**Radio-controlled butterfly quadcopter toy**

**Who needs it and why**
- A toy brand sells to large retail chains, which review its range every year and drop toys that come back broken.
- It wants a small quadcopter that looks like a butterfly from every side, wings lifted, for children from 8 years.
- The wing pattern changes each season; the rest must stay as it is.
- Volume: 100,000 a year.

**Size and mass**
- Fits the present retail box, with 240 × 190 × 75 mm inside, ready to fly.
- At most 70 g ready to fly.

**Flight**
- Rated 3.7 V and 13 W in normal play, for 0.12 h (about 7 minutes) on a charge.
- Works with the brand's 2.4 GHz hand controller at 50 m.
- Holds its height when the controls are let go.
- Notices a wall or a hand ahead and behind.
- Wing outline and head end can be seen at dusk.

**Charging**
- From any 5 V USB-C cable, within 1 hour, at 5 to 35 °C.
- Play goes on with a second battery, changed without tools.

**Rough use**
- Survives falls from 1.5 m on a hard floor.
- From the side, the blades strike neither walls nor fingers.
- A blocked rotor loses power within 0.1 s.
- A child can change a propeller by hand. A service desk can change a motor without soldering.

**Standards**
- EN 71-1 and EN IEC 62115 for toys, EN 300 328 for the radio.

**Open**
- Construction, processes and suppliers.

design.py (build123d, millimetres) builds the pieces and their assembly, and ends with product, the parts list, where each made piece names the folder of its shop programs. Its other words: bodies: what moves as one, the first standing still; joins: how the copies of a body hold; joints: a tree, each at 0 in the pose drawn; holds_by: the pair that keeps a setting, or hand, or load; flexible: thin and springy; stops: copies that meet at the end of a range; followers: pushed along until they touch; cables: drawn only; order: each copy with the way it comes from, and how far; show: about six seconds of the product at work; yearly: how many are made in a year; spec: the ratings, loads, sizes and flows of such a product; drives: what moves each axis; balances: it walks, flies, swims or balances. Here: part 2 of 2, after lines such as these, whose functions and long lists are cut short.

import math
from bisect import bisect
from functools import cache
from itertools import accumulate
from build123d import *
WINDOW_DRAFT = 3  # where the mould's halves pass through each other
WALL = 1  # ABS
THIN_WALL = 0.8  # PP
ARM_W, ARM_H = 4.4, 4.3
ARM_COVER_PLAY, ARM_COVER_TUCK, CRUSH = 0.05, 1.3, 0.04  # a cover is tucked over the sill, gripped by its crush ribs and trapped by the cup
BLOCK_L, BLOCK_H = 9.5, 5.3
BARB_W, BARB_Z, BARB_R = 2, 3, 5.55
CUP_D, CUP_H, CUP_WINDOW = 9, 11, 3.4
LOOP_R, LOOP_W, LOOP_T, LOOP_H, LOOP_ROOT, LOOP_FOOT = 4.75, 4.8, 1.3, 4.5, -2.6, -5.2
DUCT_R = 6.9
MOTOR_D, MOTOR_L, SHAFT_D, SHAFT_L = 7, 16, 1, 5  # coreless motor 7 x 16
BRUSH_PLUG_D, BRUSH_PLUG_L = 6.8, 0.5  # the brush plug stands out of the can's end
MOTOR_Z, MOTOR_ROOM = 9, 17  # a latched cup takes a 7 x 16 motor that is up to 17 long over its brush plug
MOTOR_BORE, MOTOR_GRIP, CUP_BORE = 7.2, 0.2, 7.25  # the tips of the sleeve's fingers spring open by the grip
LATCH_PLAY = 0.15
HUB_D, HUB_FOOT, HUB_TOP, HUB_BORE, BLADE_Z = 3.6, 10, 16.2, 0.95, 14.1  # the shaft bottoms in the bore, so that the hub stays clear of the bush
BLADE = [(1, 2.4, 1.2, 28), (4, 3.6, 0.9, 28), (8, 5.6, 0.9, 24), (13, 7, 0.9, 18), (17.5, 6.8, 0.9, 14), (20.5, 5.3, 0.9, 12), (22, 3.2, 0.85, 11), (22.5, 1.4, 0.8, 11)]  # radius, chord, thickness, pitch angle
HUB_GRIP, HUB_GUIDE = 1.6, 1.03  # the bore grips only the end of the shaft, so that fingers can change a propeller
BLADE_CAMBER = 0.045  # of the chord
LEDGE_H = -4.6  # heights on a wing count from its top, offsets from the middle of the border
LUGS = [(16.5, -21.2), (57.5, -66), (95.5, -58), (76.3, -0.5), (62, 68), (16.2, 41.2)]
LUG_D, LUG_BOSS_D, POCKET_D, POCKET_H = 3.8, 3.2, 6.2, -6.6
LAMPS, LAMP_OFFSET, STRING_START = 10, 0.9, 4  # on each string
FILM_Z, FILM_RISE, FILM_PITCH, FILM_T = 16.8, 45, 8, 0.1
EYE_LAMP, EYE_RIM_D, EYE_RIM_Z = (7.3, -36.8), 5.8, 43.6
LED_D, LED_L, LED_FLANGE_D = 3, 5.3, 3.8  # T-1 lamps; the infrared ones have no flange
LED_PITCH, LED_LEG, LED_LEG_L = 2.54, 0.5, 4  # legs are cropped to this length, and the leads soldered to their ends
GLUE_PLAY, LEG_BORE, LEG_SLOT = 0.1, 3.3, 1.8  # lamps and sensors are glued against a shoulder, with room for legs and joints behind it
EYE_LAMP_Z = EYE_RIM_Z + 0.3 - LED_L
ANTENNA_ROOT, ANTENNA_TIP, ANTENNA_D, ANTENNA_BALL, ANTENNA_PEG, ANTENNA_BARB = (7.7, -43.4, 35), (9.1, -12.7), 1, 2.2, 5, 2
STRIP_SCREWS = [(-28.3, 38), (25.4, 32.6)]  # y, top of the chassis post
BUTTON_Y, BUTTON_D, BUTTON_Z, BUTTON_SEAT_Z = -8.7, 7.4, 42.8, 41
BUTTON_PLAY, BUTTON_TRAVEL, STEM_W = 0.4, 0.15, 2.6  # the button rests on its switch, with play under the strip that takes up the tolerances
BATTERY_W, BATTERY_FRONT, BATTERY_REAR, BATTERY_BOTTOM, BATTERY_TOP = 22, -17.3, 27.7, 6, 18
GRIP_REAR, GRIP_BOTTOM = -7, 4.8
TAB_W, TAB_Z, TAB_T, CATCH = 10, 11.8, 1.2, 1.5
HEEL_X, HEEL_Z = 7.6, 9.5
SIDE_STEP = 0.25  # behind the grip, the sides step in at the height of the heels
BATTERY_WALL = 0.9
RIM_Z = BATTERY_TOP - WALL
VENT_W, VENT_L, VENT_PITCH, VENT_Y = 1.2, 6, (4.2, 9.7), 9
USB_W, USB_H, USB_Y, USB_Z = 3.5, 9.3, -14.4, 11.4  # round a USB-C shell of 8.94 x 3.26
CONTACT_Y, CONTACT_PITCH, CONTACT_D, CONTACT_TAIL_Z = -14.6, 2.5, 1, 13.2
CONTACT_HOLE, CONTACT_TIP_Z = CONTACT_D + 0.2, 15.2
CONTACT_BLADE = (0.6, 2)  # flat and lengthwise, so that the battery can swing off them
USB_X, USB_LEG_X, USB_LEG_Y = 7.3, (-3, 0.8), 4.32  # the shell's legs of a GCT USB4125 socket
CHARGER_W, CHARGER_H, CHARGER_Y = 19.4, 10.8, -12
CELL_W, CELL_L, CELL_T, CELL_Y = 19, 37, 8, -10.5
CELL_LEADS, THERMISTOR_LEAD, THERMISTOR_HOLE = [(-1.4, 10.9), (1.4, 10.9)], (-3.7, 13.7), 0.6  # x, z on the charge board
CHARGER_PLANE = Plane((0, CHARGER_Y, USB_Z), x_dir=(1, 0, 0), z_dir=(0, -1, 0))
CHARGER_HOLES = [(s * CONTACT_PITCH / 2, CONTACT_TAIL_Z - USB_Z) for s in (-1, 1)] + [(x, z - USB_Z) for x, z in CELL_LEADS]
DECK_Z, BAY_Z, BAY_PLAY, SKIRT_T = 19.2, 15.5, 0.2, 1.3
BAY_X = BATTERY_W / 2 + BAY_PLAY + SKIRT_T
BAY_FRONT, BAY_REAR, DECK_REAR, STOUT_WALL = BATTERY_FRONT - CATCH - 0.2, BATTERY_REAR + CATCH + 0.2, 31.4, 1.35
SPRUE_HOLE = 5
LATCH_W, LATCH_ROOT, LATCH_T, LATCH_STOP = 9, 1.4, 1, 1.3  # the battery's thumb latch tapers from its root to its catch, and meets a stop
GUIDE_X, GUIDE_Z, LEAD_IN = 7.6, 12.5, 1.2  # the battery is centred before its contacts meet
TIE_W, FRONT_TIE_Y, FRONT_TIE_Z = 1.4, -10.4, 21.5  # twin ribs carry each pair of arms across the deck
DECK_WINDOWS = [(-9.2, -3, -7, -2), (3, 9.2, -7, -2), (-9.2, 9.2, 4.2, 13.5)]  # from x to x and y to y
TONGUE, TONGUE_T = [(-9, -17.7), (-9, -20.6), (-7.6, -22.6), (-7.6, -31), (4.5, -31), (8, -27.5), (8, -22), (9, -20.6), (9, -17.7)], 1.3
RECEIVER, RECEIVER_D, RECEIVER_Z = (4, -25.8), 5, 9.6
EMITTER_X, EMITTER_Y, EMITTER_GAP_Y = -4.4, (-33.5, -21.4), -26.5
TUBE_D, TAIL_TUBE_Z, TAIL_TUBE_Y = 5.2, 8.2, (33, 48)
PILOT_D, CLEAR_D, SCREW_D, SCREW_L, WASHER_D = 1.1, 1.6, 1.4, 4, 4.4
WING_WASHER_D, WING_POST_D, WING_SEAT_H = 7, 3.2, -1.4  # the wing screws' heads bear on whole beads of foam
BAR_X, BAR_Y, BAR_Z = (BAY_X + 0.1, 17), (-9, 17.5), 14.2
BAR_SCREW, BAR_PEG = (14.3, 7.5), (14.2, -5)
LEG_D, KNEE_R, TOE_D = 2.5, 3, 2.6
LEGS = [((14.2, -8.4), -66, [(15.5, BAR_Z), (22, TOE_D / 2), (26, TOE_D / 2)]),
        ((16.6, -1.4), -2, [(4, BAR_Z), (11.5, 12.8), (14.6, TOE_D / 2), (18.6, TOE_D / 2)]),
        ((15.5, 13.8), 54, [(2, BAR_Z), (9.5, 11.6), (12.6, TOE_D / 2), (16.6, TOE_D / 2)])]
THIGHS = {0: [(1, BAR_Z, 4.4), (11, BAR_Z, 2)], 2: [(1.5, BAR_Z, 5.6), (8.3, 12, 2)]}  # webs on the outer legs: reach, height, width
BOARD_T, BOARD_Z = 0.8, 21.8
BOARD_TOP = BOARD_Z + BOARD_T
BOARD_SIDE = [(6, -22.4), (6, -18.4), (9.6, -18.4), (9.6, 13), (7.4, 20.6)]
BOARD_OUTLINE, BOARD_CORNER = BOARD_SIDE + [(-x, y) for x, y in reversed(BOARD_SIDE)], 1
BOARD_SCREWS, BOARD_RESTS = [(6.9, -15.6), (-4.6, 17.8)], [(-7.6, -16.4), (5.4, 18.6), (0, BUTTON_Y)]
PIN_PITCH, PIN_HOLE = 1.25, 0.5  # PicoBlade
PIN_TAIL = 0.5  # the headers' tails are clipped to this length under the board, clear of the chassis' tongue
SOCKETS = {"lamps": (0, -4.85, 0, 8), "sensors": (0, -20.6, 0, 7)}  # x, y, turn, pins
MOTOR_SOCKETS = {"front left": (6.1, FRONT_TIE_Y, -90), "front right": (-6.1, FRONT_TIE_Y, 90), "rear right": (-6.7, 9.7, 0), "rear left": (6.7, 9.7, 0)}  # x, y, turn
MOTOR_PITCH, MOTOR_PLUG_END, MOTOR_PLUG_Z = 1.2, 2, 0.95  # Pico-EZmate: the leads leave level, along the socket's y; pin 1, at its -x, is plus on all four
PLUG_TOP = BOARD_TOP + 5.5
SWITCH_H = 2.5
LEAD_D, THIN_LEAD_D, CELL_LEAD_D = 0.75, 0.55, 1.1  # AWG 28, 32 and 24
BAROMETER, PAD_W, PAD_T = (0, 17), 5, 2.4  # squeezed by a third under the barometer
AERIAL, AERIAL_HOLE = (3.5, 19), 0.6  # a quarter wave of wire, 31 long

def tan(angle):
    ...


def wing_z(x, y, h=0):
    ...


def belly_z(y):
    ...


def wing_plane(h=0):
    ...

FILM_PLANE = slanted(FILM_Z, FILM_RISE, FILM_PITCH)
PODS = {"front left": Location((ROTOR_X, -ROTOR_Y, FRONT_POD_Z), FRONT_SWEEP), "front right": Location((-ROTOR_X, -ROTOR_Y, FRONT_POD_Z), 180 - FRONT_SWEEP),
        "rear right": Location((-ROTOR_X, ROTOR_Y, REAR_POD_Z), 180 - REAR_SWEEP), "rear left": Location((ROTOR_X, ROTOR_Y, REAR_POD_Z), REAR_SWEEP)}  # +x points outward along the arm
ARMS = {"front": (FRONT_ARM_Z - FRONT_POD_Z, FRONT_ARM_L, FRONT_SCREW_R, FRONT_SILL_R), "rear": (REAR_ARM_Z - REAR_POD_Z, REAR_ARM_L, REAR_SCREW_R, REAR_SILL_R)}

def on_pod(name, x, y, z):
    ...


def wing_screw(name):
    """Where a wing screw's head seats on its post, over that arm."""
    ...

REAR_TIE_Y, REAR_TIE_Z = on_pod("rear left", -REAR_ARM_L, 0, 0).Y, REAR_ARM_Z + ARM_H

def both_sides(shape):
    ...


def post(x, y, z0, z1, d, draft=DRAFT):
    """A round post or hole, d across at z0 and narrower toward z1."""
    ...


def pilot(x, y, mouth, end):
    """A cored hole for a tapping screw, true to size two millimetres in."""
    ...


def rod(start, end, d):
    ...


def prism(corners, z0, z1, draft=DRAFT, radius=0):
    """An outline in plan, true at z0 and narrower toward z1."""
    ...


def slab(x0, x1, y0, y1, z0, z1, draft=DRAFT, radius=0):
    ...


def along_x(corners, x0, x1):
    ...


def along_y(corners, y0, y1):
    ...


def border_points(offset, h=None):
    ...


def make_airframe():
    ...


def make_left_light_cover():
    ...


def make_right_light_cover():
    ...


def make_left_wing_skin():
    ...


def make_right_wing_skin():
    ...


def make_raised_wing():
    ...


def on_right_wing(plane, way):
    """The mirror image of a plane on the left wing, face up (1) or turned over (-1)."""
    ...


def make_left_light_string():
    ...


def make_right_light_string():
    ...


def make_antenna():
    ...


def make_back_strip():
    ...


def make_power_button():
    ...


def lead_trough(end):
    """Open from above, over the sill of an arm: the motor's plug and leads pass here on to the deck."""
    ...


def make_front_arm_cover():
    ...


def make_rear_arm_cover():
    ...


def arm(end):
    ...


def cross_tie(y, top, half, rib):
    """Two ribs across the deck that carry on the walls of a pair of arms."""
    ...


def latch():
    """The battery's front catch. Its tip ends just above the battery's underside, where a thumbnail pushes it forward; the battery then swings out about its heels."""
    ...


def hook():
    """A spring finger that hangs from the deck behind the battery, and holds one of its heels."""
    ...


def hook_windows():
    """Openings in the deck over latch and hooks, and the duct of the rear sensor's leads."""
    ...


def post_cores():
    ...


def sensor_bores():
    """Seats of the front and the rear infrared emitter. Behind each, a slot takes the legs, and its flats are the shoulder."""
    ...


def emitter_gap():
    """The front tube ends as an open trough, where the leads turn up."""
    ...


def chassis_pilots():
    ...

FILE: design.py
def moulded_chassis():
    front, under = BAY_FRONT - STOUT_WALL, DECK_Z - WALL
    with BuildPart() as chassis:
        # The battery bay: deck, skirt, end stops with their lead-ins, latch and two hooks
        add(slab(-BAY_X, BAY_X, front, DECK_REAR, DECK_Z, BAY_Z, 0.5, radius=1))
        add(slab(-BAY_X + SKIRT_T, BAY_X - SKIRT_T, BAY_FRONT + 0.03, DECK_REAR + 2, BAY_Z - 1, under, 0.5, radius=0.3), mode=Mode.SUBTRACT)
        add(slab(-LATCH_W / 2 - 1.2, LATCH_W / 2 + 1.2, front - 1, BAY_FRONT + 1, BAY_Z - 1, DECK_Z, 0.5), mode=Mode.SUBTRACT)  # the latch hangs from the tongue
        stop = BATTERY_REAR + BAY_PLAY
        add(slab(-6, 6, stop, stop + STOUT_WALL, DECK_Z, BAY_Z - 2, 0.5) - along_x([(stop - 0.1, BAY_Z - 0.6), (stop - 0.1, BAY_Z - 2.1), (stop + 0.8, BAY_Z - 2.1)], -7, 7))
        stop = BATTERY_FRONT - BAY_PLAY
        guide = along_x([(front + 0.3, DECK_Z), (stop, DECK_Z), (stop - 0.03, RIM_Z - 0.2), (stop - LEAD_IN, GUIDE_Z), (stop - LEAD_IN - WALL, GUIDE_Z), (front + 0.35, BAY_Z)], 0, BAY_X)
        add(both_sides(guide & slab(GUIDE_X, GUIDE_X + STOUT_WALL, front - 1, 0, DECK_Z, GUIDE_Z, 0.5)))
        add(latch())
        add(both_sides(hook()))
        coaming = prism([(7.6, front), (BAY_X, front), (BAY_X, 1), (BAY_X - STOUT_WALL, 1), (BAY_X - STOUT_WALL, front + STOUT_WALL), (7.6, front + STOUT_WALL)], DECK_Z, DECK_Z + 4)
        add(both_sides(coaming & along_x([(-25, 15), (-25, belly_z(-25) - 0.05), (2, belly_z(2) - 0.05), (2, 15)], 0, 20)))
        for x, y in (BAR_SCREW, BAR_PEG):
            add(both_sides(slab(BAY_X - SKIRT_T, x + 1.65, y - 1.75, y + 1.75, DECK_Z, BAR_Z, 0.5, radius=0.6)))
        # Sensor tubes
        add(prism(TONGUE, DECK_Z, DECK_Z + TONGUE_T, 0))
        add(post(*RECEIVER, DECK_Z, RECEIVER_Z, RECEIVER_D + 2.3, 0.5))
        add(rod((EMITTER_X, EMITTER_Y[0], DECK_Z), (EMITTER_X, EMITTER_Y[1], DECK_Z), TUBE_D))
        add([slab(5.7, 7.1, RECEIVER[1] + 1, front + 0.5, DECK_Z, BAY_Z + 0.1, 0.5), slab(-7.45, -6.05, EMITTER_GAP_Y - 1, front + 0.5, DECK_Z, BAY_Z + 0.1, 0.5)])  # webs under the tongue
        add(slab(0.8, 2.3, RECEIVER[1] + 1, BAY_FRONT - LATCH_T - LATCH_STOP + 0.1, DECK_Z, RECEIVER_Z, 0.5))  # stops the latch
        stop, foot = BATTERY_REAR + 0.6, TAIL_TUBE_Z - TUBE_D / 2 - 0.2
        add(slab(-2.9, 2.9, stop, TAIL_TUBE_Y[0], DECK_Z, foot, 0.5) - along_x([(stop, foot + 1.3), (stop, foot - 0.1), (stop + 1, foot - 0.1)], -4, 4))
        add(Solid.make_cone(TUBE_D / 2 + 0.15, TUBE_D / 2, TAIL_TUBE_Y[1] - TAIL_TUBE_Y[0] + 0.5, Plane((0, TAIL_TUBE_Y[0] - 0.5, TAIL_TUBE_Z), z_dir=(0, 1, 0))))
        # Posts for the board and the back strip
        add([post(x, y, DECK_Z, BOARD_Z, 3.2) for x, y in BOARD_SCREWS] + [post(x, y, DECK_Z, BOARD_Z, 1.4) for x, y in BOARD_RESTS])
        add([post(0, y, DECK_Z, z, 4.2) for y, z in STRIP_SCREWS])
        # Arms and their ties; the front pair runs in to the edge of the board
        edge = BOARD_SIDE[2][0] + 0.3
        for end in ARMS:
            add(both_sides(arm(end).moved(PODS[end + " left"]) & slab(edge, 80, -60, 60, DECK_Z - 10, 50, 0.5)))
            add(both_sides(lead_trough(end).moved(PODS[end + " left"])), mode=Mode.SUBTRACT)
        add(cross_tie(FRONT_TIE_Y, FRONT_TIE_Z, edge + 1, TIE_W) + cross_tie(REAR_TIE_Y, REAR_TIE_Z, BAY_X - 0.1, TIE_W + 0.2))
        x = BAY_X - SKIRT_T - 0.3
        add(both_sides(along_y([(x, BAR_Z - 0.1), (BAY_X, BAR_Z - 0.1), (x, BAY_Z + 1)], BAY_FRONT + 0.4, DECK_REAR + 1)), mode=Mode.SUBTRACT)  # leads the battery in sideways
        add(hook_windows() + post_cores() + sensor_bores() + [emitter_gap()], mode=Mode.SUBTRACT)
        add([post(*RECEIVER, RECEIVER_Z - 1, RECEIVER_Z + 4, RECEIVER_D + GLUE_PLAY, 0), post(*RECEIVER, RECEIVER_Z, DECK_Z - 1, RECEIVER_D - 0.4, 0.5), post(*RECEIVER, 17, 22, 3)], mode=Mode.SUBTRACT)
        add([slab(*window, under - 1, DECK_Z + 1, 0, radius=2) for window in DECK_WINDOWS], mode=Mode.SUBTRACT)
        add(slab(-3.05, 3.05, BAY_FRONT + 0.3, CONTACT_Y + 1.7, under - 1, DECK_Z + 1, 0, radius=1), mode=Mode.SUBTRACT)  # for the battery plug
        add(chassis_pilots(), mode=Mode.SUBTRACT)
        add(both_sides(pilot(*BAR_SCREW, BAR_Z - 1, DECK_Z + 1)) + both_sides(post(*BAR_PEG, BAR_Z - 1, DECK_Z + 1, CLEAR_D + 0.04, 0.6)), mode=Mode.SUBTRACT)
    return chassis.part


def make_chassis():
    with BuildPart() as chassis:
        add(moulded_chassis())
        add(post(0, 0, DECK_Z + 1, DECK_Z - 2, SPRUE_HOLE, 0), mode=Mode.SUBTRACT)  # takes the sprue away
    return chassis.part


def cup_windows():
    with BuildSketch(Plane.XZ) as side:
        with Locations((0, -CUP_H + 1.2)):
            Rectangle(CUP_WINDOW, 6, align=(Align.CENTER, Align.MIN))
        fillet(side.vertices().group_by(Axis.Y)[-1], 1)
    return [Solid.extrude(side.sketch.face().moved(Pos(0, way * 2.6, 0)), (0, way * 3.4, 0)) for way in (1, -1)]


def cup_bore():
    return post(0, 0, 1, THIN_WALL - CUP_H, CUP_BORE, 0.6)


def loop_window():
    """The loop's eye. Its edges lean by the window draft, down to just under the loop's root."""
    half, top, knee = BARB_W / 2 + LATCH_PLAY, BARB_Z + LATCH_PLAY, LOOP_ROOT - 0.2
    wide = half + (top - knee) * tan(WINDOW_DRAFT)
    edge = [(half, top), (wide, knee), (wide + 0.04, LOOP_FOOT - 1)]
    return along_x(edge + [(-y, z) for y, z in reversed(edge)], 2, LOOP_R + LOOP_T + 1)


def cup_loop():
    outer = LOOP_R + LOOP_T
    with BuildPart() as loop:
        add(slab(LOOP_R, outer, -LOOP_W / 2, LOOP_W / 2, LOOP_ROOT, LOOP_H, 0.5))
        fillet(loop.faces().sort_by(Axis.Z)[-1].edges().filter_by(Axis.X), 1)
        foot = along_y([(3, LOOP_ROOT), (outer, LOOP_ROOT), (outer - 0.1, LOOP_ROOT - 0.8), (3.7, LOOP_FOOT - 0.6), (3, LOOP_FOOT - 0.6)], -3, 3)
        add(foot & slab(2, 7, -LOOP_W / 2, LOOP_W / 2, LOOP_ROOT, LOOP_FOOT - 1))
        add(loop_window(), mode=Mode.SUBTRACT)
    return loop.part


def make_motor_cup():
    floor, plug = -CUP_H + THIN_WALL, MOTOR_Z - MOTOR_ROOM + LATCH_PLAY
    with BuildPart() as cup:
        add(post(0, 0, 0, -CUP_H, CUP_D, 0.7))
        chamfer(cup.faces().sort_by(Axis.Z)[0].edges(), 0.4)
        add(slab(-DUCT_R, -2, -2.1, 2.1, 0, -CUP_H + 0.5, 0.7))
        add(slab(-BLOCK_L, -3, -ARM_W / 2, ARM_W / 2, 0, -THIN_WALL, 0))
        add(cup_loop())
        add(post(0, 0, -CUP_H, -CUP_H - 0.4, 2.2, 30))
        add([cup_bore(), post(0, 0, 0.1, -0.4, CUP_BORE + 0.4, 30)], mode=Mode.SUBTRACT)
        add(slab(-DUCT_R + THIN_WALL, -2, -1.3, 1.3, 1, floor + 0.5, 0.7), mode=Mode.SUBTRACT)  # the leads rise here
        add(slab(-0.2, 2.4, -0.5, 0.5, floor, plug))  # backs the brush plug
        add(cup_windows(), mode=Mode.SUBTRACT)
    return cup.part


def blade_section(r, chord, thick, angle, count=16):
    plane = Plane((r, 0, BLADE_Z), x_dir=(0, math.cos(math.radians(angle)), math.sin(math.radians(angle))), z_dir=(1, 0, 0))
    turns = [2 * math.pi * k / count for k in range(count)]
    points = [plane.from_local_coords((chord / 2 * math.cos(t), thick / 2 * math.sin(t) + BLADE_CAMBER * chord * math.sin(t) ** 2)) for t in turns]
    return Wire([Edge.make_spline(points, periodic=True, parameters=list(range(count + 1)))])


@cache
def make_anticlockwise_propeller():
    """Seen from above. The leading edge is the higher one."""
    with BuildPart() as part:
        with BuildSketch(Plane.XZ):
            with BuildLine():
                Polyline((0, HUB_TOP), (0, HUB_FOOT), (1.3, HUB_FOOT), (1.4, BLADE_Z - 1.6), (HUB_D / 2 - 0.05, BLADE_Z - 1.2), (HUB_D / 2, BLADE_Z), (HUB_D / 2 - 0.05, HUB_TOP - 1.1))
                TangentArc((HUB_D / 2 - 0.05, HUB_TOP - 1.1), (0.65, HUB_TOP), tangent=(-0.05, 1))
                Line((0.65, HUB_TOP), (0, HUB_TOP))
            make_face()
        revolve(axis=Axis.Z)
        blade = Solid.make_loft([blade_section(*row) for row in BLADE])
        add([blade, blade.rotate(Axis.Z, 180)])
        floor = MOTOR_Z + SHAFT_L
        add([post(0, 0, HUB_FOOT - 1, floor, HUB_BORE, 0), post(0, 0, HUB_FOOT - 1, floor - HUB_GRIP, HUB_GUIDE, 0)], mode=Mode.SUBTRACT)
        add([post(0, 0, HUB_FOOT - 0.05, HUB_FOOT + 0.3, HUB_GUIDE + 0.35, 30), post(0, 0, HUB_TOP - 0.12, HUB_TOP + 1, 0.9, 0)], mode=Mode.SUBTRACT)
    return part.part


def make_clockwise_propeller():
    with BuildPart() as part:
        add(make_anticlockwise_propeller())
        mirror(about=Plane.XZ, mode=Mode.REPLACE)
    return part.part


def leg_plane(root, heading):
    return Plane((*root, 0), x_dir=(math.cos(math.radians(heading)), math.sin(math.radians(heading)), 0), z_dir=(math.sin(math.radians(heading)), -math.cos(math.radians(heading)), 0))


def leg_path(root, heading, knees):
    with BuildLine(leg_plane(root, heading)) as path:
        FilletPolyline((0, BAR_Z), *knees, radius=KNEE_R)
    return path.wire()


@cache
def make_left_leg_bar():
    (x0, x1), (y0, y1) = BAR_X, BAR_Y
    with BuildPart() as bar:
        add(slab(x0, x1, y0, y1, BAR_Z, BAR_Z + 8, 0.5))
        add(slab(x0 - 1, x1 - THIN_WALL - 0.15, y0 + THIN_WALL + 0.15, y1 - THIN_WALL - 0.15, BAR_Z, BAR_Z + 9, -0.5), mode=Mode.SUBTRACT)
        add(along_x([(-20, belly_z(-20) - 0.1), (30, belly_z(30) - 0.1), (30, 40), (-20, 40)], 0, 30), mode=Mode.SUBTRACT)
        add(slab(x0, x1, y0, y1, BAR_Z, BAR_Z - WALL, 2))
        for leg in LEGS:
            path = leg_path(*leg)
            add(Solid.sweep(Face(Wire.make_circle(LEG_D / 2, Plane(path @ 0, z_dir=path % 0))), path))
            with Locations(path @ 1):
                Sphere(TOE_D / 2)
        for k, rows in THIGHS.items():
            plane = leg_plane(*LEGS[k][:2])
            add(Solid.make_loft([Wire.make_ellipse(w / 2, 0.9, Plane(plane.from_local_coords((r, z)), x_dir=plane.z_dir, z_dir=plane.x_dir)) for r, z, w in rows], ruled=True))
        add(post(*BAR_PEG, BAR_Z, BAR_Z + 2.5, CLEAR_D - 0.1))
        add(post(*BAR_SCREW, BAR_Z - 2, BAR_Z + 1, CLEAR_D, 0), mode=Mode.SUBTRACT)
    return bar.part


def make_right_leg_bar():
    with BuildPart() as bar:
        add(make_left_leg_bar())
        mirror(about=Plane.YZ, mode=Mode.REPLACE)
    return bar.part


# ---------------------------------------------------------------- battery module

def battery_form(inset):
    """The case, or with an inset the room in it: a tub that is wider and deeper at the grip end."""
    half, front, rear, top = BATTERY_W / 2 - inset, BATTERY_FRONT + inset, BATTERY_REAR - inset, RIM_Z + inset

    def tub(step, bottom):
        with BuildPart() as part:
            add(slab(step - half, half - step, front + step, rear, top, bottom + inset, 0.5, radius=1.4 - inset))
            fillet(part.faces().sort_by(Axis.Z)[0].edges(), 1.2 - inset)
        return part.part
    end = GRIP_REAR - inset
    behind_grip = prism([(-14, end - 6), (-8, end), (8, end), (14, end - 6), (14, 32), (-14, 32)], GRIP_BOTTOM - 1, HEEL_Z + inset, 2)
    with BuildPart() as form:
        add(tub(0, GRIP_BOTTOM))
        add(behind_grip, mode=Mode.SUBTRACT)
        add(tub(SIDE_STEP, BATTERY_BOTTOM))
    return form.part


def usb_notch():
    with BuildPart() as notch:
        with BuildSketch(Plane.YZ.offset(BATTERY_W / 2 - 2)) as port:
            with Locations((USB_Y, USB_Z - USB_H / 2 - 0.5)):
                Polygon((-USB_W / 2, 0), (USB_W / 2, 0), (USB_W / 2 + 0.13, 14), (-USB_W / 2 - 0.13, 14), align=None)
            fillet(port.vertices().group_by(Axis.Y)[0], 1)
        extrude(amount=3)
    return notch.part


def contact_notch():
    return slab(-4, 4, BATTERY_FRONT - 1, CHARGER_Y - BOARD_T, BATTERY_TOP + 1, RIM_Z - 1.2, 0)


def make_battery_case():
    half = BATTERY_W / 2
    with BuildPart() as case:
        add(battery_form(0))
        add(both_sides(slab(HEEL_X, half - 0.2, BATTERY_REAR - 0.8, BATTERY_REAR + CATCH, RIM_Z, HEEL_Z, 0.5, radius=0.5)))
        tip, top = BATTERY_FRONT - CATCH, TAB_Z + TAB_T
        add(slab(-TAB_W / 2, TAB_W / 2, tip, BATTERY_FRONT + 0.7, TAB_Z, top, 0, radius=0.5) - along_x([(tip - 0.1, top - 0.6), (tip + 0.6, top + 0.1), (tip - 0.1, top + 0.1)], -6, 6))
        add(battery_form(BATTERY_WALL), mode=Mode.SUBTRACT)
        add(both_sides(slab(half - 1.9, half - 0.5, CHARGER_Y + 0.1, CHARGER_Y + 1.1, GRIP_BOTTOM + 0.6, RIM_Z - 1.5, 0.5)))  # ribs hold the charge board
        add(slab(-half + 0.5, -half + 2, CHARGER_Y - BOARD_T - 1.1, CHARGER_Y - BOARD_T - 0.1, GRIP_BOTTOM + 0.6, RIM_Z - 1.5, 0.5))
        add([usb_notch(), contact_notch()], mode=Mode.SUBTRACT)
        with BuildSketch(Plane.XY.offset(BATTERY_BOTTOM - 0.5)):
            with Locations((0, VENT_Y)):
                with GridLocations(*VENT_PITCH, 4, 3):
                    SlotOverall(VENT_L, VENT_W, rotation=90)
            with Locations((0, GRIP_REAR + 1.7)):
                Circle(VENT_W / 2)
        extrude(amount=2, mode=Mode.SUBTRACT)
        add(post(0, BATTERY_REAR + 4.5, BATTERY_BOTTOM - 1, BATTERY_BOTTOM + 0.2, 15), mode=Mode.SUBTRACT)  # thumb rest
    return case.part


def make_battery_lid():
    half = BATTERY_W / 2
    with BuildPart() as lid:
        add(slab(-half, half, BATTERY_FRONT, BATTERY_REAR, RIM_Z, BATTERY_TOP, 2, radius=1.4))
        chamfer(lid.faces().sort_by(Axis.Z)[-1].edges(), 0.35)  # leads into the bay
        add(both_sides(slab(half - 2, half - 1, CHARGER_Y + 2, BATTERY_REAR - 2, RIM_Z, RIM_Z - 0.8)))  # tongues locate it for welding
        add(slab(-6, 6, BATTERY_REAR - 2, BATTERY_REAR - 1, RIM_Z, RIM_Z - 0.8))
        add(slab(half - WALL, half - 0.05, USB_Y - USB_W / 2 + 0.05, USB_Y + USB_W / 2 - 0.05, RIM_Z, USB_Z + USB_H / 2))
        add(contact_notch(), mode=Mode.SUBTRACT)
    return lid.part


def make_charge_board():
    with BuildPart() as board:
        with BuildSketch():
            Rectangle(CHARGER_W, CHARGER_H)
            with Locations(*CHARGER_HOLES):
                Circle(CONTACT_HOLE / 2, mode=Mode.SUBTRACT)
            with Locations((THERMISTOR_LEAD[0], THERMISTOR_LEAD[1] - USB_Z)):
                Circle(THERMISTOR_HOLE / 2, mode=Mode.SUBTRACT)
            with Locations(*((USB_X + x, side * USB_LEG_Y) for x in USB_LEG_X for side in (1, -1))):
                SlotOverall(1.2, 0.6, mode=Mode.SUBTRACT)
        extrude(amount=BOARD_T)
    return board.part


def make_pouch_cell():
    with BuildPart() as cell:
        with Locations((0, CELL_Y + 3.5, BATTERY_BOTTOM + BATTERY_WALL)):
            Box(CELL_W, CELL_L - 3.5, CELL_T, align=(Align.CENTER, Align.MIN, Align.MIN))
        fillet(cell.edges().filter_by(Axis.Y), 2)
        add(slab(-CELL_W / 2 + 1.5, CELL_W / 2 - 1.5, CELL_Y, CELL_Y + 4, 7.4, 10.4, 0))  # protection board under tape
    return cell.part


def make_battery_socket():
    half, top = CONTACT_BLADE[0] / 2, BATTERY_TOP - 0.3
    with BuildPart() as socket:
        add(slab(-2.8, 2.8, CONTACT_Y - 1.5, CHARGER_Y - BOARD_T, CONTACT_TAIL_Z - 1, top, 0))
        for x in (-CONTACT_PITCH / 2, CONTACT_PITCH / 2):
            add(rod((x, CHARGER_Y - 1, CONTACT_TAIL_Z), (x, CHARGER_Y + 0.7, CONTACT_TAIL_Z), CONTACT_D))
            side = [(half, CONTACT_TIP_Z - 0.5), (half, top - 0.8), (half + 0.7, top + 0.1)]  # the contact's slot and its funnel
            add(along_y([(x + w, z) for w, z in side] + [(x - w, z) for w, z in reversed(side)], CONTACT_Y - 2, CONTACT_Y + 1.5), mode=Mode.SUBTRACT)
    return socket.part


def make_battery_plug():
    thick, wide = CONTACT_BLADE
    with BuildPart() as plug:
        add(slab(-2.6, 2.6, CONTACT_Y - 1.3, CONTACT_Y + 1.3, BOARD_Z, BATTERY_TOP + 0.4, 0))
        for x in (-CONTACT_PITCH / 2, CONTACT_PITCH / 2):
            add(post(x, CONTACT_Y, BOARD_Z, BOARD_TOP + 0.8, CONTACT_D, 0))
            add(slab(x - thick / 2, x + thick / 2, CONTACT_Y - wide / 2 - 0.2, CONTACT_Y + wide / 2 - 0.2, BATTERY_TOP + 1, CONTACT_TIP_Z, 0))
        chamfer(plug.edges().group_by(Axis.Z)[0], 0.2)
    return plug.part


# ---------------------------------------------------------------- flight board and bought parts

def socket_place(name):
    x, y, turn = (SOCKETS | MOTOR_SOCKETS)[name][:3]
    return Location((x, y, BOARD_TOP), turn)


def pin_xs(pins):
    return [(k - (pins - 1) / 2) * PIN_PITCH for k in range(pins)]


def make_flight_board():
    with BuildPart() as board:
        with BuildSketch() as plan:
            Polygon(*BOARD_OUTLINE, align=None)
            fillet(plan.vertices(), BOARD_CORNER)
            with Locations(*BOARD_SCREWS):
                Circle(CLEAR_D / 2, mode=Mode.SUBTRACT)
            with Locations(*((s * CONTACT_PITCH / 2, CONTACT_Y) for s in (-1, 1))):
                Circle(CONTACT_HOLE / 2, mode=Mode.SUBTRACT)
            with Locations(AERIAL):
                Circle(AERIAL_HOLE / 2, mode=Mode.SUBTRACT)
            for x, y, turn, pins in SOCKETS.values():
                with Locations(Location((x, y), turn)):
                    with GridLocations(PIN_PITCH, 0, pins, 1):
                        Circle(PIN_HOLE / 2, mode=Mode.SUBTRACT)
        extrude(amount=BOARD_T)
    return board.part


def plug_nose(pins, grip=0):
    half = (pins - 1) * PIN_PITCH / 2 + 1 + grip
    return slab(-half, half, -0.7, 1.1, 1, 5.5, 0) + slab(-half + 0.4, half - 0.4, 1.1, 1.6, 1, 5.5, 0)  # the narrow rib keys it


def socket(pins):
    half = (pins - 1) * PIN_PITCH / 2 + 1.5
    with BuildPart() as header:
        add(slab(-half, half, -1.15, 2.05, 0, 4.2, 0))
        add(plug_nose(pins), mode=Mode.SUBTRACT)
        add([post(x, 0, 0, -BOARD_T - PIN_TAIL, PIN_HOLE - 0.1, 0) for x in pin_xs(pins)])
    return header.part


def plug(pins):
    half = (pins - 1) * PIN_PITCH / 2 + 1.4
    with BuildPart() as housing:
        add(plug_nose(pins, 0.02))
        add(slab(-half, half, -0.7, 1.6, 4.7, 5.5, 0))
    return housing.part


def motor_plug_body(grip=0):
    return slab(-1.7 - grip, 1.7 + grip, -1.2 - grip, 1.5 + grip, 0.35, 1.55, 0) + slab(-1.05 - grip, 1.05 + grip, -2.1 - grip, MOTOR_PLUG_END, 0.35, 1.55, 0)  # the long nose keys it


def make_motor_socket():
    with BuildPart() as header:
        add(slab(-2.1, 2.1, -2.5, MOTOR_PLUG_END, 0, 1.4, 0))
        add(motor_plug_body(), mode=Mode.SUBTRACT)
    return header.part


def make_motor_plug():
    with BuildPart() as housing:
        add(motor_plug_body(0.02))
    return housing.part


def make_lamp_socket():
    return socket(SOCKETS["lamps"][3])


def make_lamp_plug():
    return plug(SOCKETS["lamps"][3])


def make_sensor_socket():
    return socket(SOCKETS["sensors"][3])


def make_sensor_plug():
    return plug(SOCKETS["sensors"][3])


def make_switch_body():
    with BuildPart() as body:
        add(slab(-2.1, 2.1, -1.6, 1.6, 0, 1.7, 0))
        with GridLocations(4.15, 2.15, 2, 2):
            Box(0.6, 0.5, 0.2, align=(Align.CENTER, Align.CENTER, Align.MIN))
        add(post(0, 0, 0.6, 2, 2.3, 0), mode=Mode.SUBTRACT)
    return body.part


def make_switch_plunger():
    with BuildPart() as plunger:
        add(post(0, 0, 0.6 + BUTTON_TRAVEL, SWITCH_H, 2.2, 0))
    return plunger.part


def make_barometer_pad():
    with BuildPart() as pad:
        Box(PAD_W, PAD_W, PAD_T, align=(Align.CENTER, Align.CENTER, Align.MIN))
    return pad.part


def make_motor_can():
    with BuildPart() as can:
        Cylinder(MOTOR_D / 2, MOTOR_L, align=(Align.CENTER, Align.CENTER, Align.MAX))
        fillet(can.edges().group_by(Axis.Z)[-1], 0.4)
        add(post(0, 0, 0, 0.5, 2.5, 0))  # front bush
        add(post(0, 0, -MOTOR_L, -MOTOR_L - BRUSH_PLUG_L, BRUSH_PLUG_D, 0))
        add(post(0, 0, 1, 2 - MOTOR_L, SHAFT_D + 0.06, 0), mode=Mode.SUBTRACT)
    return can.part


def make_motor_shaft():
    with BuildPart() as shaft:
        add(post(0, 0, 3 - MOTOR_L, SHAFT_L, SHAFT_D, 0))
        chamfer(shaft.edges().group_by(Axis.Z)[-1], 0.1)
    return shaft.part


def dome(d, length):
    with BuildPart() as part:
        Cylinder(d / 2, length, align=(Align.CENTER, Align.CENTER, Align.MIN))
        fillet(part.edges().group_by(Axis.Z)[-1], 0.4 * d)
    return part.part


def led(flanged):
    with BuildPart() as part:
        add(dome(LED_D, LED_L))
        if flanged:
            Cylinder(LED_FLANGE_D / 2, 1, align=(Align.CENTER, Align.CENTER, Align.MIN))
        with GridLocations(LED_PITCH, 0, 2, 1):
            Box(LED_LEG, LED_LEG, LED_LEG_L, align=(Align.CENTER, Align.CENTER, Align.MAX))
    return part.part


def make_eye_lamp():
    return led(True)


def make_infrared_emitter():
    return led(False)


def make_infrared_receiver():
    return dome(RECEIVER_D, 7.6)


def screw(washer=0):
    with BuildPart() as part:
        with BuildSketch(Plane.XZ):
            head = [(washer / 2, 0), (washer / 2, 0.3), (1.35, 0.3)] if washer else [(1.35, 0)]
            Polygon((0, -SCREW_L), (0.15, -SCREW_L), (SCREW_D / 2, 1.1 - SCREW_L), (SCREW_D / 2, 0), *head, (1.35, 0.7), (0.95, 1.15), (0, 1.15), align=None)
        revolve(axis=Axis.Z)
        with Locations((0, 0, 1.15)):
            Box(1.5, 0.35, 1.2, mode=Mode.SUBTRACT)
            Box(0.35, 1.5, 1.2, mode=Mode.SUBTRACT)
    return part.part


def make_screw():
    return screw()


def make_washer_screw():
    return screw(WASHER_D)


def make_wing_screw():
    return screw(WING_WASHER_D)


BLADE_ANGLES = {"front left": 90, "front right": -15, "rear right": 90, "rear left": -30}
CLOCKWISE = ("front left", "rear right")
UPWARD = Rot(180, 0, 0)


def propeller_place(name):
    return Location(PODS[name].position, BLADE_ANGLES[name])


def lead(colour, points, d=LEAD_D):
    points = [Vector(p) for p in points]
    ways = [((points[min(k + 1, len(points) - 1)] - p).normalized() if k + 1 < len(points) else Vector()) + ((p - points[k - 1]).normalized() if k else Vector()) for k, p in enumerate(points)]
    return {"d": d, "finish": colour + " pvc", "through": [["frame", [round(v, 2) for v in p], [round(v, 2) for v in way.normalized()]] for p, way in zip(points, ways)]}


def into_plug(name, pin, before):
    """The last points of a lead: from before, over an arch and down into that pin of its plug."""
    end = (socket_place(name) * Pos(pin_xs(SOCKETS[name][3])[pin], 0.4, PLUG_TOP - BOARD_TOP)).position
    back = Vector(before[0] - end.X, before[1] - end.Y).normalized()
    return [before, end + back * 2.2 + (0, 0, 2.9), end + back * 0.65 + (0, 0, 2.25), end + (0, 0, 0.7), end]

def motor_leads(name):
    """Up the cup's duct, along the arm above its cover, and over the sill to the plug."""
    end, side = name.split()[0], 1 if "left" in name else -1
    floor, length, _, sill = ARMS[end]
    plug_z, run = MOTOR_Z - MOTOR_L - BRUSH_PLUG_L, floor + 2.4
    cup = [(-0.8, plug_z), (-1.45, -8.7), (-3.05, -9.4), (-4.65, -8.7), (-5.3, -7.1), (-5.3, -4), (-5.3, 0.6 if floor > 0 else -1.1)]
    channel = ([(-6, 2.7), (-7.6, 4.4), (-9.8, run)] if floor > 0 else [(-6.05, 0.65), (-7.8, run)]) + [(-13, run), (-25, run), (2.5 - sill, run)]
    root = [(-sill - 1, run + 0.1)] if end == "front" else [(-sill - 0.3, run + 0.55), (-length + 1.4, run + 1.3)]
    inside = [] if end == "front" else [(9.2, REAR_TIE_Y, 19.7, 0), (6.9, 23, 20.6, 20), (5.7, 21.9, 23, 65), (6, 19, 24.1, 90), (6.5, 15.6, 24.1, 90)]  # x, y, z, and how far the pair has turned
    out = []
    for hand, colour in zip((1, -1), ("red", "blue") if name in CLOCKWISE else ("white", "black")):
        apart = hand * (LEAD_D / 2 + 0.03)
        way = [on_pod(name, x, apart, z) for x, z in cup + channel + root]
        way += [(side * x - apart * math.sin(math.radians(turn)), y + side * apart * math.cos(math.radians(turn)), z) for x, y, z, turn in inside]
        out.append(lead(colour, way + [(socket_place(name) * Pos(-hand * MOTOR_PITCH / 2, MOTOR_PLUG_END + y, MOTOR_PLUG_Z + z)).position for y, z in ((1.6, 0.3), (0, 0))]))
    return out


def lamp_leads(side):
    """One lead to each terminal: the plus leads of strings and eyes on the first four, their returns on the others."""
    leg, start = LED_PITCH / 2, border_points(LAMP_OFFSET, LEDGE_H + 0.5)[STRING_START]
    eye = [(*EYE_LAMP, EYE_LAMP_Z - LED_LEG_L, leg), (7.2, -36.6, 32.8, 0.8), (6.3, -35, 30.1, 0.3), (4.9, -32.4, 27.1, 0.3), (3.7, -29.9, 24.7, 0.3), (4.4, -27.4, 24.8, 0.3),
           (5.7, -25.6, 27.6, 0.3), (5.7, -23, 31.4, 0.3), (5.4, -17, 33.4, 0.3), (5.2, -8, 34.2, 0.3), (5, 4, 34.4, 0.3)]  # x, y, z, half the distance between the two
    string = [(*at, 0.3) for at in (start, (12.6, -22.1, 26), (9.9, -19.3, 25.6), (7, -16.5, 25.8), (5, -14, 27.6), (4.2, -11.5, 31.4), (3.8, -6, 33.6), (3.6, 4, 33.8))]
    out = []
    for first, way in ((0, string), (2, eye)):
        for hand, colour, pin in ((-1, "red", first + (side > 0)), (1, "black", first + 4 + (side > 0))):
            run = [(side * (x + hand * apart), y, z) for x, y, z, apart in way]
            x = pin_xs(SOCKETS["lamps"][3])[pin]
            slack = [(share * run[-1][0] + (1 - share) * x, y, z - pin / 10) for share, y, z in ((0.85, 7.2, 33), (0.55, 8.2, 30.6), (0.2, 6, 28.9))]  # lets the airframe be lifted clear while the plug is worked
            out.append(lead(colour, run + slack + into_plug("lamps", pin, (x, 1.5, 30.2)), THIN_LEAD_D))
    return out


def sensor_leads():
    (x, y), leg, reach = RECEIVER, LED_PITCH / 2, LED_L - 0.3 + LED_LEG_L
    joint = EMITTER_Y[0] + reach
    front = [(EMITTER_X, joint + dy, z, apart) for dy, z, apart in ((0, DECK_Z, leg), (1.2, DECK_Z + 0.55, 1.1), (1.7, DECK_Z + 1.9, 0.8), (1, 25, 0.5), (-0.3, 29, 0.5))]
    rear = [(0, TAIL_TUBE_Y[1] - reach, TAIL_TUBE_Z, leg)] + [(*at, 0.3) for at in (
        (0, 35.5, TAIL_TUBE_Z), (0, 32.5, TAIL_TUBE_Z), (0, 31.1, TAIL_TUBE_Z + 0.7), (0, 30.5, TAIL_TUBE_Z + 2.3), (0, 30.5, 15), (0, 30.5, 19.4), (-1, 30, 21.4), (-3, 27.6, 22.3),
        (-3.2, 24, 23.4), (-1.6, 19.5, 24.3), (-1.4, 15.5, 24.7), (-1.6, 12, 27.5), (-2, 6, 31.6), (-2.4, -3, 32.4), (-2.6, -10, 32.2), (-2.4, -15.5, 31.6))]
    receiver = [(x, y, RECEIVER_Z + 4, 1), (x, y, 18, 0.7), (x, y, 23, 0.7), (x - 0.8, y + 0.6, 29, 0.8)]
    out = []
    for pin, (colour, way, hand) in enumerate((("red", front, -1), ("red", rear, -1), ("black", front, 1), ("black", rear, 1), ("black", receiver, -1), ("yellow", receiver, 0), ("red", receiver, 1))):
        way = [(x + hand * apart, y, z) for x, y, z, apart in way]
        out.append(lead(colour, way[:-1] + into_plug("sensors", pin, way[-1]), THIN_LEAD_D))
    return out


def cell_leads():
    """Long enough to be soldered to the charge board outside the case; their slack is then folded over the cell."""
    y, top, over = CELL_Y + 1.4, 10.4, RIM_Z - 0.9
    out = []
    for colour, (x, z) in zip(("red", "black"), CELL_LEADS):
        way = [(7.2, y, top), (7.3, y, 12.5), (7.6, y + 1, over - 1), (7.8, y + 3.4, over), (7.9, -3, over), (7.9, 0, over), (6.9, 2.4, over), (4.5, 3.4, over), (2.1, 2.4, over), (1.1, 0, over),
               (1.2, -3, over), (1.4, -5.2, over), (1.4, -6.6, over - 0.3), (1.4, -7.7, over - 1.1), (1.4, -8.6, (over + z) / 2), (1.4, -9.5, z + 1.1), (1.4, -10.6, z + 0.3)]
        out.append(lead(colour, [(math.copysign(u, x), v, w) for u, v, w in way] + [(x, CHARGER_Y, z)], CELL_LEAD_D))
    (x, z), low = THERMISTOR_LEAD, RIM_Z - 1.65
    way = [(-5.8, y, top), (-5.9, y + 0.2, 13.4), (-6.2, y + 1.6, low), (-6.4, -3, low), (-6.3, 0, low), (-5.8, 1.3, low), (-4.5, 1.8, low), (-3.2, 1.3, low), (-2.7, 0, low), (-3.1, -3, low), (x, -7, low), (x, -10.4, z + 0.1), (x, CHARGER_Y, z)]
    return out + [lead("yellow", way, THIN_LEAD_D)]


def arm_cover_step(name, copy):
    """A cover is slid over its sill at a slant, and swung up into the arm."""
    floor, _, _, sill = ARMS[name.split()[0]]
    pod, slant = Plane(PODS[name]), 10
    along = pod.x_dir - Vector(UP) * tan(slant)
    return {"put": [copy], "turn": {"at": on_pod(name, -sill, 0, floor), "axis": pod.y_dir, "angle": slant}, "path": [along * (ARM_COVER_TUCK + 0.5), [0, 0, -12]]}


def copies(name, first, last=None):
    return [f"{name}-{k}" for k in range(first, (last or first) + 1)]


def moulded(folder, material, finish):
    return {"folder": folder, "material": material, "finish": finish}


if __name__ == "__main__":
    film, antenna, cup, front_cover, rear_cover, wide = make_raised_wing(), make_antenna(), make_motor_cup(), make_front_arm_cover(), make_rear_arm_cover(), make_wing_screw()
    can, shaft, clockwise, anticlockwise = make_motor_can(), make_motor_shaft(), make_clockwise_propeller(), make_anticlockwise_propeller()
    pan, washer, lamp, emitter, motor_socket, motor_plug = make_screw(), make_washer_screw(), make_eye_lamp(), make_infrared_emitter(), make_motor_socket(), make_motor_plug()
    assembly = Compound(children=[
        make_chassis(),  # Chassis-1
        make_airframe(),  # Airframe-1
        make_left_light_cover(),  # Left light cover-1
        make_right_light_cover(),  # Right light cover-1
        make_left_light_string(),  # Left light string-1
        make_right_light_string(),  # Right light string-1
        Location(wing_plane()) * make_left_wing_skin(),  # Left wing skin-1
        on_right_wing(wing_plane(), 1) * make_right_wing_skin(),  # Right wing skin-1
        *[place * film for place in (Location(FILM_PLANE), on_right_wing(FILM_PLANE.offset(FILM_T), -1))],  # Raised wing
        *[Location((side * ANTENNA_ROOT[0], *ANTENNA_ROOT[1:]), (0, 90 - side * 90, 0)) * antenna for side in (1, -1)],  # Antenna
        *[Pos(side * EYE_LAMP[0], EYE_LAMP[1], EYE_LAMP_Z) * lamp for side in (1, -1)],  # Eye lamp
        make_back_strip(),  # Back strip-1
        Pos(0, BUTTON_Y, 0) * make_power_button(),  # Power button-1
        make_left_leg_bar(),  # Left leg bar-1
        make_right_leg_bar(),  # Right leg bar-1
        *[PODS["front " + side] * front_cover for side in ("left", "right")],  # Front arm cover
        *[PODS["rear " + side] * rear_cover for side in ("right", "left")],  # Rear arm cover
        *[place * cup for place in PODS.values()],  # Motor cup
        *[place * Pos(0, 0, MOTOR_Z) * can for place in PODS.values()],  # Motor can
        *[place * Pos(0, 0, MOTOR_Z) * shaft for place in PODS.values()],  # Motor shaft
        *[propeller_place(name) * clockwise for name in CLOCKWISE],  # Clockwise propeller
        *[propeller_place(name) * anticlockwise for name in PODS if name not in CLOCKWISE],  # Anticlockwise propeller
        Pos(0, 0, BOARD_Z) * make_flight_board(),  # Flight board-1
        *[socket_place(name) * motor_socket for name in PODS],  # Motor socket
        *[socket_place(name) * motor_plug for name in PODS],  # Motor plug
        socket_place("lamps") * make_lamp_socket(),  # Lamp socket-1
        socket_place("lamps") * make_lamp_plug(),  # Lamp plug-1
        socket_place("sensors") * make_sensor_socket(),  # Sensor socket-1
        socket_place("sensors") * make_sensor_plug(),  # Sensor plug-1
        Pos(0, BUTTON_Y, BOARD_TOP) * make_switch_body(),  # Switch body-1
        Pos(0, BUTTON_Y, BOARD_TOP) * make_switch_plunger(),  # Switch plunger-1
        make_battery_plug(),  # Battery plug-1
        Pos(*BAROMETER, DECK_Z) * make_barometer_pad(),  # Barometer pad-1
        Location((EMITTER_X, EMITTER_Y[0] + LED_L - 0.3, DECK_Z), (90, 0, 0)) * emitter,  # Infrared emitter-1
        Location((0, TAIL_TUBE_Y[1] - LED_L + 0.3, TAIL_TUBE_Z), (-90, 0, 0)) * emitter,  # Infrared emitter-2
        Pos(*RECEIVER, RECEIVER_Z + 4) * UPWARD * make_infrared_receiver(),  # Infrared receiver-1
        make_battery_case(),  # Battery case-1
        make_battery_lid(),  # Battery lid-1
        make_pouch_cell(),  # Pouch cell-1
        Location(CHARGER_PLANE) * make_charge_board(),  # Charge board-1
        make_battery_socket(),  # Battery socket-1
        *[Pos(side * x, y, wing_z(x, y, POCKET_H)) * UPWARD * washer for side in (1, -1) for x, y in LUGS],  # Washer screw
        *[Pos(*wing_screw(name)) * wide for name in PODS],  # Wing screw
        *[Pos(x, y, BOARD_TOP) * pan for x, y in BOARD_SCREWS],  # Screw
        *[Pos(side * BAR_SCREW[0], BAR_SCREW[1], BAR_Z - WALL) * UPWARD * pan for side in (1, -1)],  # Screw
        *[Pos(0, y, z + WALL) * pan for y, z in STRIP_SCREWS],  # Screw
    ])

PURPLE, PINK, YELLOW = "#6a2fb0 plastic", "#e812a8 plastic", "#e6dc28 plastic"
MOTOR = "coreless motor 7 x 16, shaft 1, 3.7 V, 46000 rpm"
SWITCH = "tactile switch 4.2 x 3.2 x 2.5, surface mount, 4 N"
STRING = "LED light string, 10 colour-changing lamps on twin wire, 3 V 40 mA"
PROPELLERS = dict(zip(PODS, ("Clockwise propeller-1", "Anticlockwise propeller-1", "Clockwise propeller-2", "Anticlockwise propeller-2")))
ARM_COVERS = dict(zip(PODS, copies("Front arm cover", 1, 2) + copies("Rear arm cover", 1, 2)))
SKINS = ["Left wing skin-1", "Right wing skin-1"]
UP, DOWN = [0, 0, 1], [0, 0, -1]
TAPPING_THREAD = [{"male": True, "d": SCREW_D, "pitch": -0.63, "from": [0, 0, 0], "to": [0, 0, -SCREW_L]}]

product = {
    "name": "Butterfly toy quadcopter",
    "yearly": 100000,
    "pieces": {
        "Airframe": moulded("airframe", "foam", PURPLE),  # expanded polypropylene
        "Chassis": moulded("chassis", "ABS", PURPLE),
        "Left light cover": moulded("left_light_cover", "PP", "#ee22bc plastic"),
        "Right light cover": moulded("right_light_cover", "PP", "#ee22bc plastic"),
        "Left wing skin": {"folder": "left_wing_skin", "material": "PET", "finish": "#5a7f96 plastic"},
        "Right wing skin": {"folder": "right_wing_skin", "material": "PET", "finish": "#5a7f96 plastic"},
        "Raised wing": {"folder": "raised_wing", "material": "PET", "finish": "#18c4d8 plastic"},
        "Antenna": moulded("antenna", "PP", PINK),
        "Back strip": moulded("back_strip", "ABS", PINK),
        "Power button": moulded("power_button", "ABS", PINK),
        "Left leg bar": moulded("left_leg_bar", "PP", PINK),
        "Right leg bar": moulded("right_leg_bar", "PP", PINK),
        "Front arm cover": moulded("front_arm_cover", "PP", PINK),
        "Rear arm cover": moulded("rear_arm_cover", "PP", PINK),
        "Motor cup": moulded("motor_cup", "PP", PINK),
        "Clockwise propeller": moulded("clockwise_propeller", "PP", YELLOW),
        "Anticlockwise propeller": moulded("anticlockwise_propeller", "PP", YELLOW),
        "Battery case": moulded("battery_case", "ABS", "#8440c4 plastic"),
        "Battery lid": moulded("battery_lid", "ABS", "#8440c4 plastic"),
        "Barometer pad": {"folder": "barometer_pad", "material": "foam", "finish": "black foam"},
        "Flight board": {"folder": "flight_board", "material": "FR4", "finish": "green"},
        "Charge board": {"folder": "charge_board", "material": "FR4", "finish": "green"},
        "Motor can": {"bought": MOTOR, "material": "steel, nickel plated", "finish": "nickel", "grams": 2.5},
        "Motor shaft": {"bought": MOTOR, "material": "stainless steel", "finish": "steel", "grams": 0.15},
        "Pouch cell": {"bought": "lithium polymer pouch cell 801937, 3.7 V, 0.5 Ah, 20 C, with protection board and 10 k thermistor, three leads", "material": "foil pouch, lithium polymer", "finish": "silver foil", "grams": 11.5},
        "Battery plug": {"bought": "battery plug, 2 blades at 2.5 mm, 9 A", "material": "PA6", "finish": "white plastic", "grams": 0.18},
        "Battery socket": {"bought": "battery socket for 2 blades at 2.5 mm, 9 A, right angle", "material": "PA6", "finish": "white plastic", "grams": 0.2},
        "Motor socket": {"bought": "Pico-EZmate header 78171-0002, 2 pins, 3 A", "material": "PA6", "finish": "black plastic", "grams": 0.03},
        "Motor plug": {"bought": "Pico-EZmate plug 78172-0002, 2 ways, 3 A on AWG 28, keyed", "material": "PA6", "finish": "black plastic", "grams": 0.03},
        "Lamp socket": {"bought": "PicoBlade header 53047-0810, 8 pins", "material": "PA6", "finish": "white plastic", "grams": 0.18},
        "Lamp plug": {"bought": "PicoBlade plug 51021-0800, 8 ways, keyed", "material": "PA6", "finish": "white plastic", "grams": 0.13},
        "Sensor socket": {"bought": "PicoBlade header 53047-0710, 7 pins", "material": "PA6", "finish": "white plastic", "grams": 0.16},
        "Sensor plug": {"bought": "PicoBlade plug 51021-0700, 7 ways, keyed", "material": "PA6", "finish": "white plastic", "grams": 0.115},
        "Switch body": {"bought": SWITCH, "material": "PA6", "finish": "black plastic", "grams": 0.06},
        "Switch plunger": {"bought": SWITCH, "material": "acetal (POM)", "finish": "white plastic", "grams": 0.01},
        "Eye lamp": {"bought": "LED 3 mm red, 2 V 10 mA", "material": "epoxy", "finish": "#ff1010 plastic", "grams": 0.08},
        "Left light string": {"bought": STRING, "material": "copper wire, epoxy", "finish": "white plastic", "grams": 0.4, "flexible": True},
        "Right light string": {"bought": STRING, "material": "copper wire, epoxy", "finish": "white plastic", "grams": 0.4, "flexible": True},
        "Infrared emitter": {"bought": "infrared LED 3 mm, 940 nm, without flange, 1.3 V 50 mA", "material": "epoxy", "finish": "black plastic", "grams": 0.08},
        "Infrared receiver": {"bought": "infrared receiver 5 mm, 38 kHz, 3 V", "material": "epoxy", "finish": "black plastic", "grams": 0.25},
        "Screw": {"bought": "TAPPING 1.4x4", "finish": "blackened steel"},
        "Washer screw": {"bought": "washer-head tapping screw 1.4 x 4, cross recess PH00", "material": "steel", "finish": "blackened steel", "grams": 0.1, "threads": TAPPING_THREAD},
        "Wing screw": {"bought": "tapping screw 1.4 x 4 with captive 7 mm washer, cross recess PH00", "material": "steel", "finish": "blackened steel", "grams": 0.16, "threads": TAPPING_THREAD},
    },
    "bodies": {"frame": ["Chassis-1"], "button": ["Power button-1"], "plunger": ["Switch plunger-1"],
               **{name + " rotor": [f"Motor shaft-{k}", PROPELLERS[name]] for k, name in enumerate(PODS, 1)}},
    # The propellers are a plain press fit, so that they can be pulled off and changed.
    # The battery lid is welded by ultrasound, on a ridge that melts away and isn't drawn
    "joins": [
        *[join for k, name in enumerate(PODS, 1) for join in (
            [f"Motor can-{k}", "Chassis-1", "press"], [f"Motor cup-{k}", "Chassis-1", "snap"], [ARM_COVERS[name], "Chassis-1", "press"], [PROPELLERS[name], f"Motor shaft-{k}", "press"],
            [f"Motor socket-{k}", "Flight board-1", "solder"], [f"Motor plug-{k}", f"Motor socket-{k}", "press"])],
        *[join for kind in ("Lamp", "Sensor") for join in ([kind + " socket-1", "Flight board-1", "solder"], [kind + " plug-1", kind + " socket-1", "press"])],
        *[[copy, "Flight board-1", "solder"] for copy in ("Switch body-1", "Battery plug-1")],
        *[[copy, "Chassis-1", "glue"] for copy in ("Infrared emitter-1", "Infrared emitter-2", "Infrared receiver-1")],
        *[[copy, "Airframe-1", "glue"] for copy in (*SKINS, *copies("Raised wing", 1, 2), *copies("Eye lamp", 1, 2), "Left light string-1", "Right light string-1")],
        *[[copy, "Airframe-1", "press"] for copy in copies("Antenna", 1, 2)],
        ["Barometer pad-1", "Chassis-1", "glue"],
        ["Pouch cell-1", "Battery case-1", "glue"], ["Battery socket-1", "Charge board-1", "solder"], ["Battery lid-1", "Battery case-1", "weld"], ["Battery case-1", "Chassis-1", "snap"],
    ],
    "joints": [
        *[{"name": name, "type": "hinge", "on": "frame", "moves": name + " rotor", "at": on_pod(name, 0, 0, MOTOR_Z), "axis": DOWN if name in CLOCKWISE else UP} for name in PODS],
        {"name": "power", "type": "slide", "on": "frame", "moves": "button", "at": [0, BUTTON_Y, BOARD_TOP + SWITCH_H], "axis": DOWN, "range": [-BUTTON_PLAY, BUTTON_TRAVEL], "holds_by": "hand"},
        {"name": "switch", "type": "slide", "on": "frame", "moves": "plunger", "at": [0, BUTTON_Y, BOARD_TOP + SWITCH_H], "axis": DOWN, "range": [0, BUTTON_TRAVEL]},
    ],
    "followers": [{"joint": "switch", "between": ["Switch plunger-1", "Power button-1"], "toward": -1}],  # the switch's dome lifts both
    "stops": [{"joint": "power", "at": -BUTTON_PLAY, "between": ["Power button-1", "Back strip-1"]}, {"joint": "switch", "at": BUTTON_TRAVEL, "between": ["Switch plunger-1", "Switch body-1"]}],
    # Each motor gives 0.76 mN m an ampere through a winding of 0.7 ohm, and the stated speed at its rated torque.
    # The craft hovers at 60 g with 26,600 rpm, 0.63 mN m and 0.83 A on each rotor. At full throttle, with the drop in cell, leads and MOSFET,
    #   a rotor reaches 34,000 rpm, 1.03 mN m and 25 g on a full cell, and 31,000 rpm and 20 g at 3.7 V.
    "drives": [{"joint": name, "by": [f"Motor can-{k}", f"Motor shaft-{k}"], "rated": 0.0007, "peak": 0.0011, "speed": 38000 * 6} for k, name in enumerate(PODS, 1)],
    "balances": True,
    # Rails: VBAT, 3.7 V from the pouch cell through the battery socket and plug and a 5 milliohm shunt, 3 A in a hover and 6.2 A at full throttle;
    #   +3V0, 60 mA from the flight board's regulator, which the power button latches on and off; switched off, the craft draws 5 uA;
    #   VBUS, 5 V 0.3 A from the USB-C socket of the charge board. The battery is unclipped for charging.
    # The cell's own protection board is the fuse: it cuts on a short and on over- and undercharge. Two AWG 24 leads and the thermistor's lead reach the charge board,
    # Motors: each on VBAT, 1.4 A at full throttle, switched by its own low-side MOSFET with a flywheel diode; two AWG 28 leads to a 3 A plug.
    #   All four plugs have plus on pin 1. A motor is built for its hand: red (plus) and blue leads mark the clockwise one, white (plus) and black the other.
    #   A blocked rotor draws up to 5 A: the shunt's amplifier tells the processor, which cuts all four within 50 ms.
    # Light strings (2 x 40 mA at most) and eye lamps (2 x 5 mA): on VBAT through resistors and a small MOSFET; eight AWG 32 leads to the eight terminals of the lamp plug.
    # Infrared emitters (50 mA, pulsed) on two small MOSFETs, and the receiver on +3V0 with its output to the processor: seven AWG 32 leads to the seven terminals of the sensor plug.
    # Inertial sensor, barometer, radio and power switch sit on the flight board. The craft holds its height and attitude
    # There are no brakes or encoders. The wand's stop key turns the MOSFETs off by radio; on the power button or its watchdog, the processor drops the latch and all gates go low.
    "cables": [
        *[cable for name in PODS for cable in motor_leads(name)], *lamp_leads(1), *lamp_leads(-1), *sensor_leads(),
        lead("white", [(*AERIAL, BOARD_Z), (*AERIAL, 22.9), (2.9, 17.7, 24.3), (1.8, 15.4, 24.6), (1, 12.5, 27), (0.4, 7, 32), (0, 2, 32.5), (0, -5.5, 32.5)], THIN_LEAD_D),  # aerial
        *cell_leads(),
    ],
    # Motors come with their plugs: the leads are laid in the open arms, and the covers shut them in. Lamps and sensors come with a terminal crimped on each lead;
    #   these are threaded, and then latched in their plug. The cell is soldered to the charge board outside the case. The lamp plug hangs on the airframe and goes in as that is lowered
    "order": [
        {"put": ["Chassis-1"]},
        *[{"put": [f"Motor can-{k}", f"Motor shaft-{k}"], "from": DOWN, "travel": 20} for k in (1, 2, 3, 4)],
        *[arm_cover_step(name, copy) for name, copy in ARM_COVERS.items()],
        {"put": copies("Motor cup", 1, 4), "from": DOWN, "travel": 15},
        {"put": ["Infrared emitter-1"], "from": [0, -1, 0], "travel": 10},
        {"put": ["Infrared emitter-2"], "from": [0, 1, 0], "travel": 15},
        {"put": ["Infrared receiver-1"], "from": DOWN, "travel": 10},
        {"put": ["Barometer pad-1"], "from": UP, "travel": 25},
        {"group": "board", "steps": [
            {"put": ["Flight board-1"]},
            {"put": ["Switch body-1", "Switch plunger-1"], "from": UP, "travel": 5},
            {"put": [*copies("Motor socket", 1, 4), "Lamp socket-1", "Sensor socket-1"], "from": UP, "travel": 8},
            {"put": ["Battery plug-1"], "from": DOWN, "travel": 8}]},
        {"put": ["@board"], "from": UP, "travel": 30},
        {"put": copies("Screw", 1, 2), "from": UP, "travel": 20},
        {"put": [*copies("Motor plug", 1, 4), "Lamp plug-1", "Sensor plug-1"], "from": UP, "travel": 18},
        {"put": ["Left leg bar-1", "Right leg bar-1"], "from": DOWN, "travel": 22},
        {"put": copies("Screw", 3, 4), "from": DOWN, "travel": 20},
        {"group": "butterfly", "steps": [
            {"put": ["Airframe-1"]},
            {"put": SKINS, "from": UP, "travel": 45},
            {"put": ["Left light string-1", "Right light string-1"], "from": UP, "travel": 45},
            {"put": ["Left light cover-1", "Right light cover-1"], "from": UP, "travel": 45},
            {"put": copies("Washer screw", 1, 12), "from": DOWN, "travel": 15},
            {"put": copies("Eye lamp", 1, 2), "from": UP, "travel": 10},
            {"put": copies("Antenna", 1, 2), "from": [0, -1, 0], "travel": 10}]},
        {"put": ["@butterfly"], "from": UP, "travel": 40},
        {"put": copies("Wing screw", 1, 4), "from": UP, "travel": 30},
        {"put": ["Power button-1"], "from": UP, "travel": 25},
        {"put": ["Back strip-1"], "from": UP, "travel": 20},
        {"put": copies("Screw", 5, 6), "from": UP, "travel": 15},
        {"put": copies("Raised wing", 1, 2), "from": UP, "travel": 30},
        {"put": list(PROPELLERS.values()), "from": UP, "travel": 12},
        {"group": "battery", "steps": [
            {"put": ["Battery case-1"]},
            {"put": ["Pouch cell-1"], "from": UP, "travel": 15},
            {"group": "charger", "steps": [{"put": ["Charge board-1"]}, {"put": ["Battery socket-1"], "from": [0, -1, 0], "travel": 5}]},
            {"put": ["@charger"], "from": UP, "travel": 15},
            {"put": ["Battery lid-1"], "from": UP, "travel": 5}]},
        {"put": ["@battery"], "from": DOWN, "travel": 20},
    ],
    "show": [
        {"move": {"power": BUTTON_TRAVEL}, "seconds": 0.4},
        {"move": {"power": 0}, "light": True, "seconds": 0.6},
        {"move": {name: 540 for name in PODS}, "seconds": 1.5},
        {"move": {name: 4500 for name in PODS}, "seconds": 3.5, "steady": True},
    ],
    "spec": {"size": [213, 165, 65], "grams": 60, "volts": 3.7, "watts": 13, "run_hours": 0.12},
}
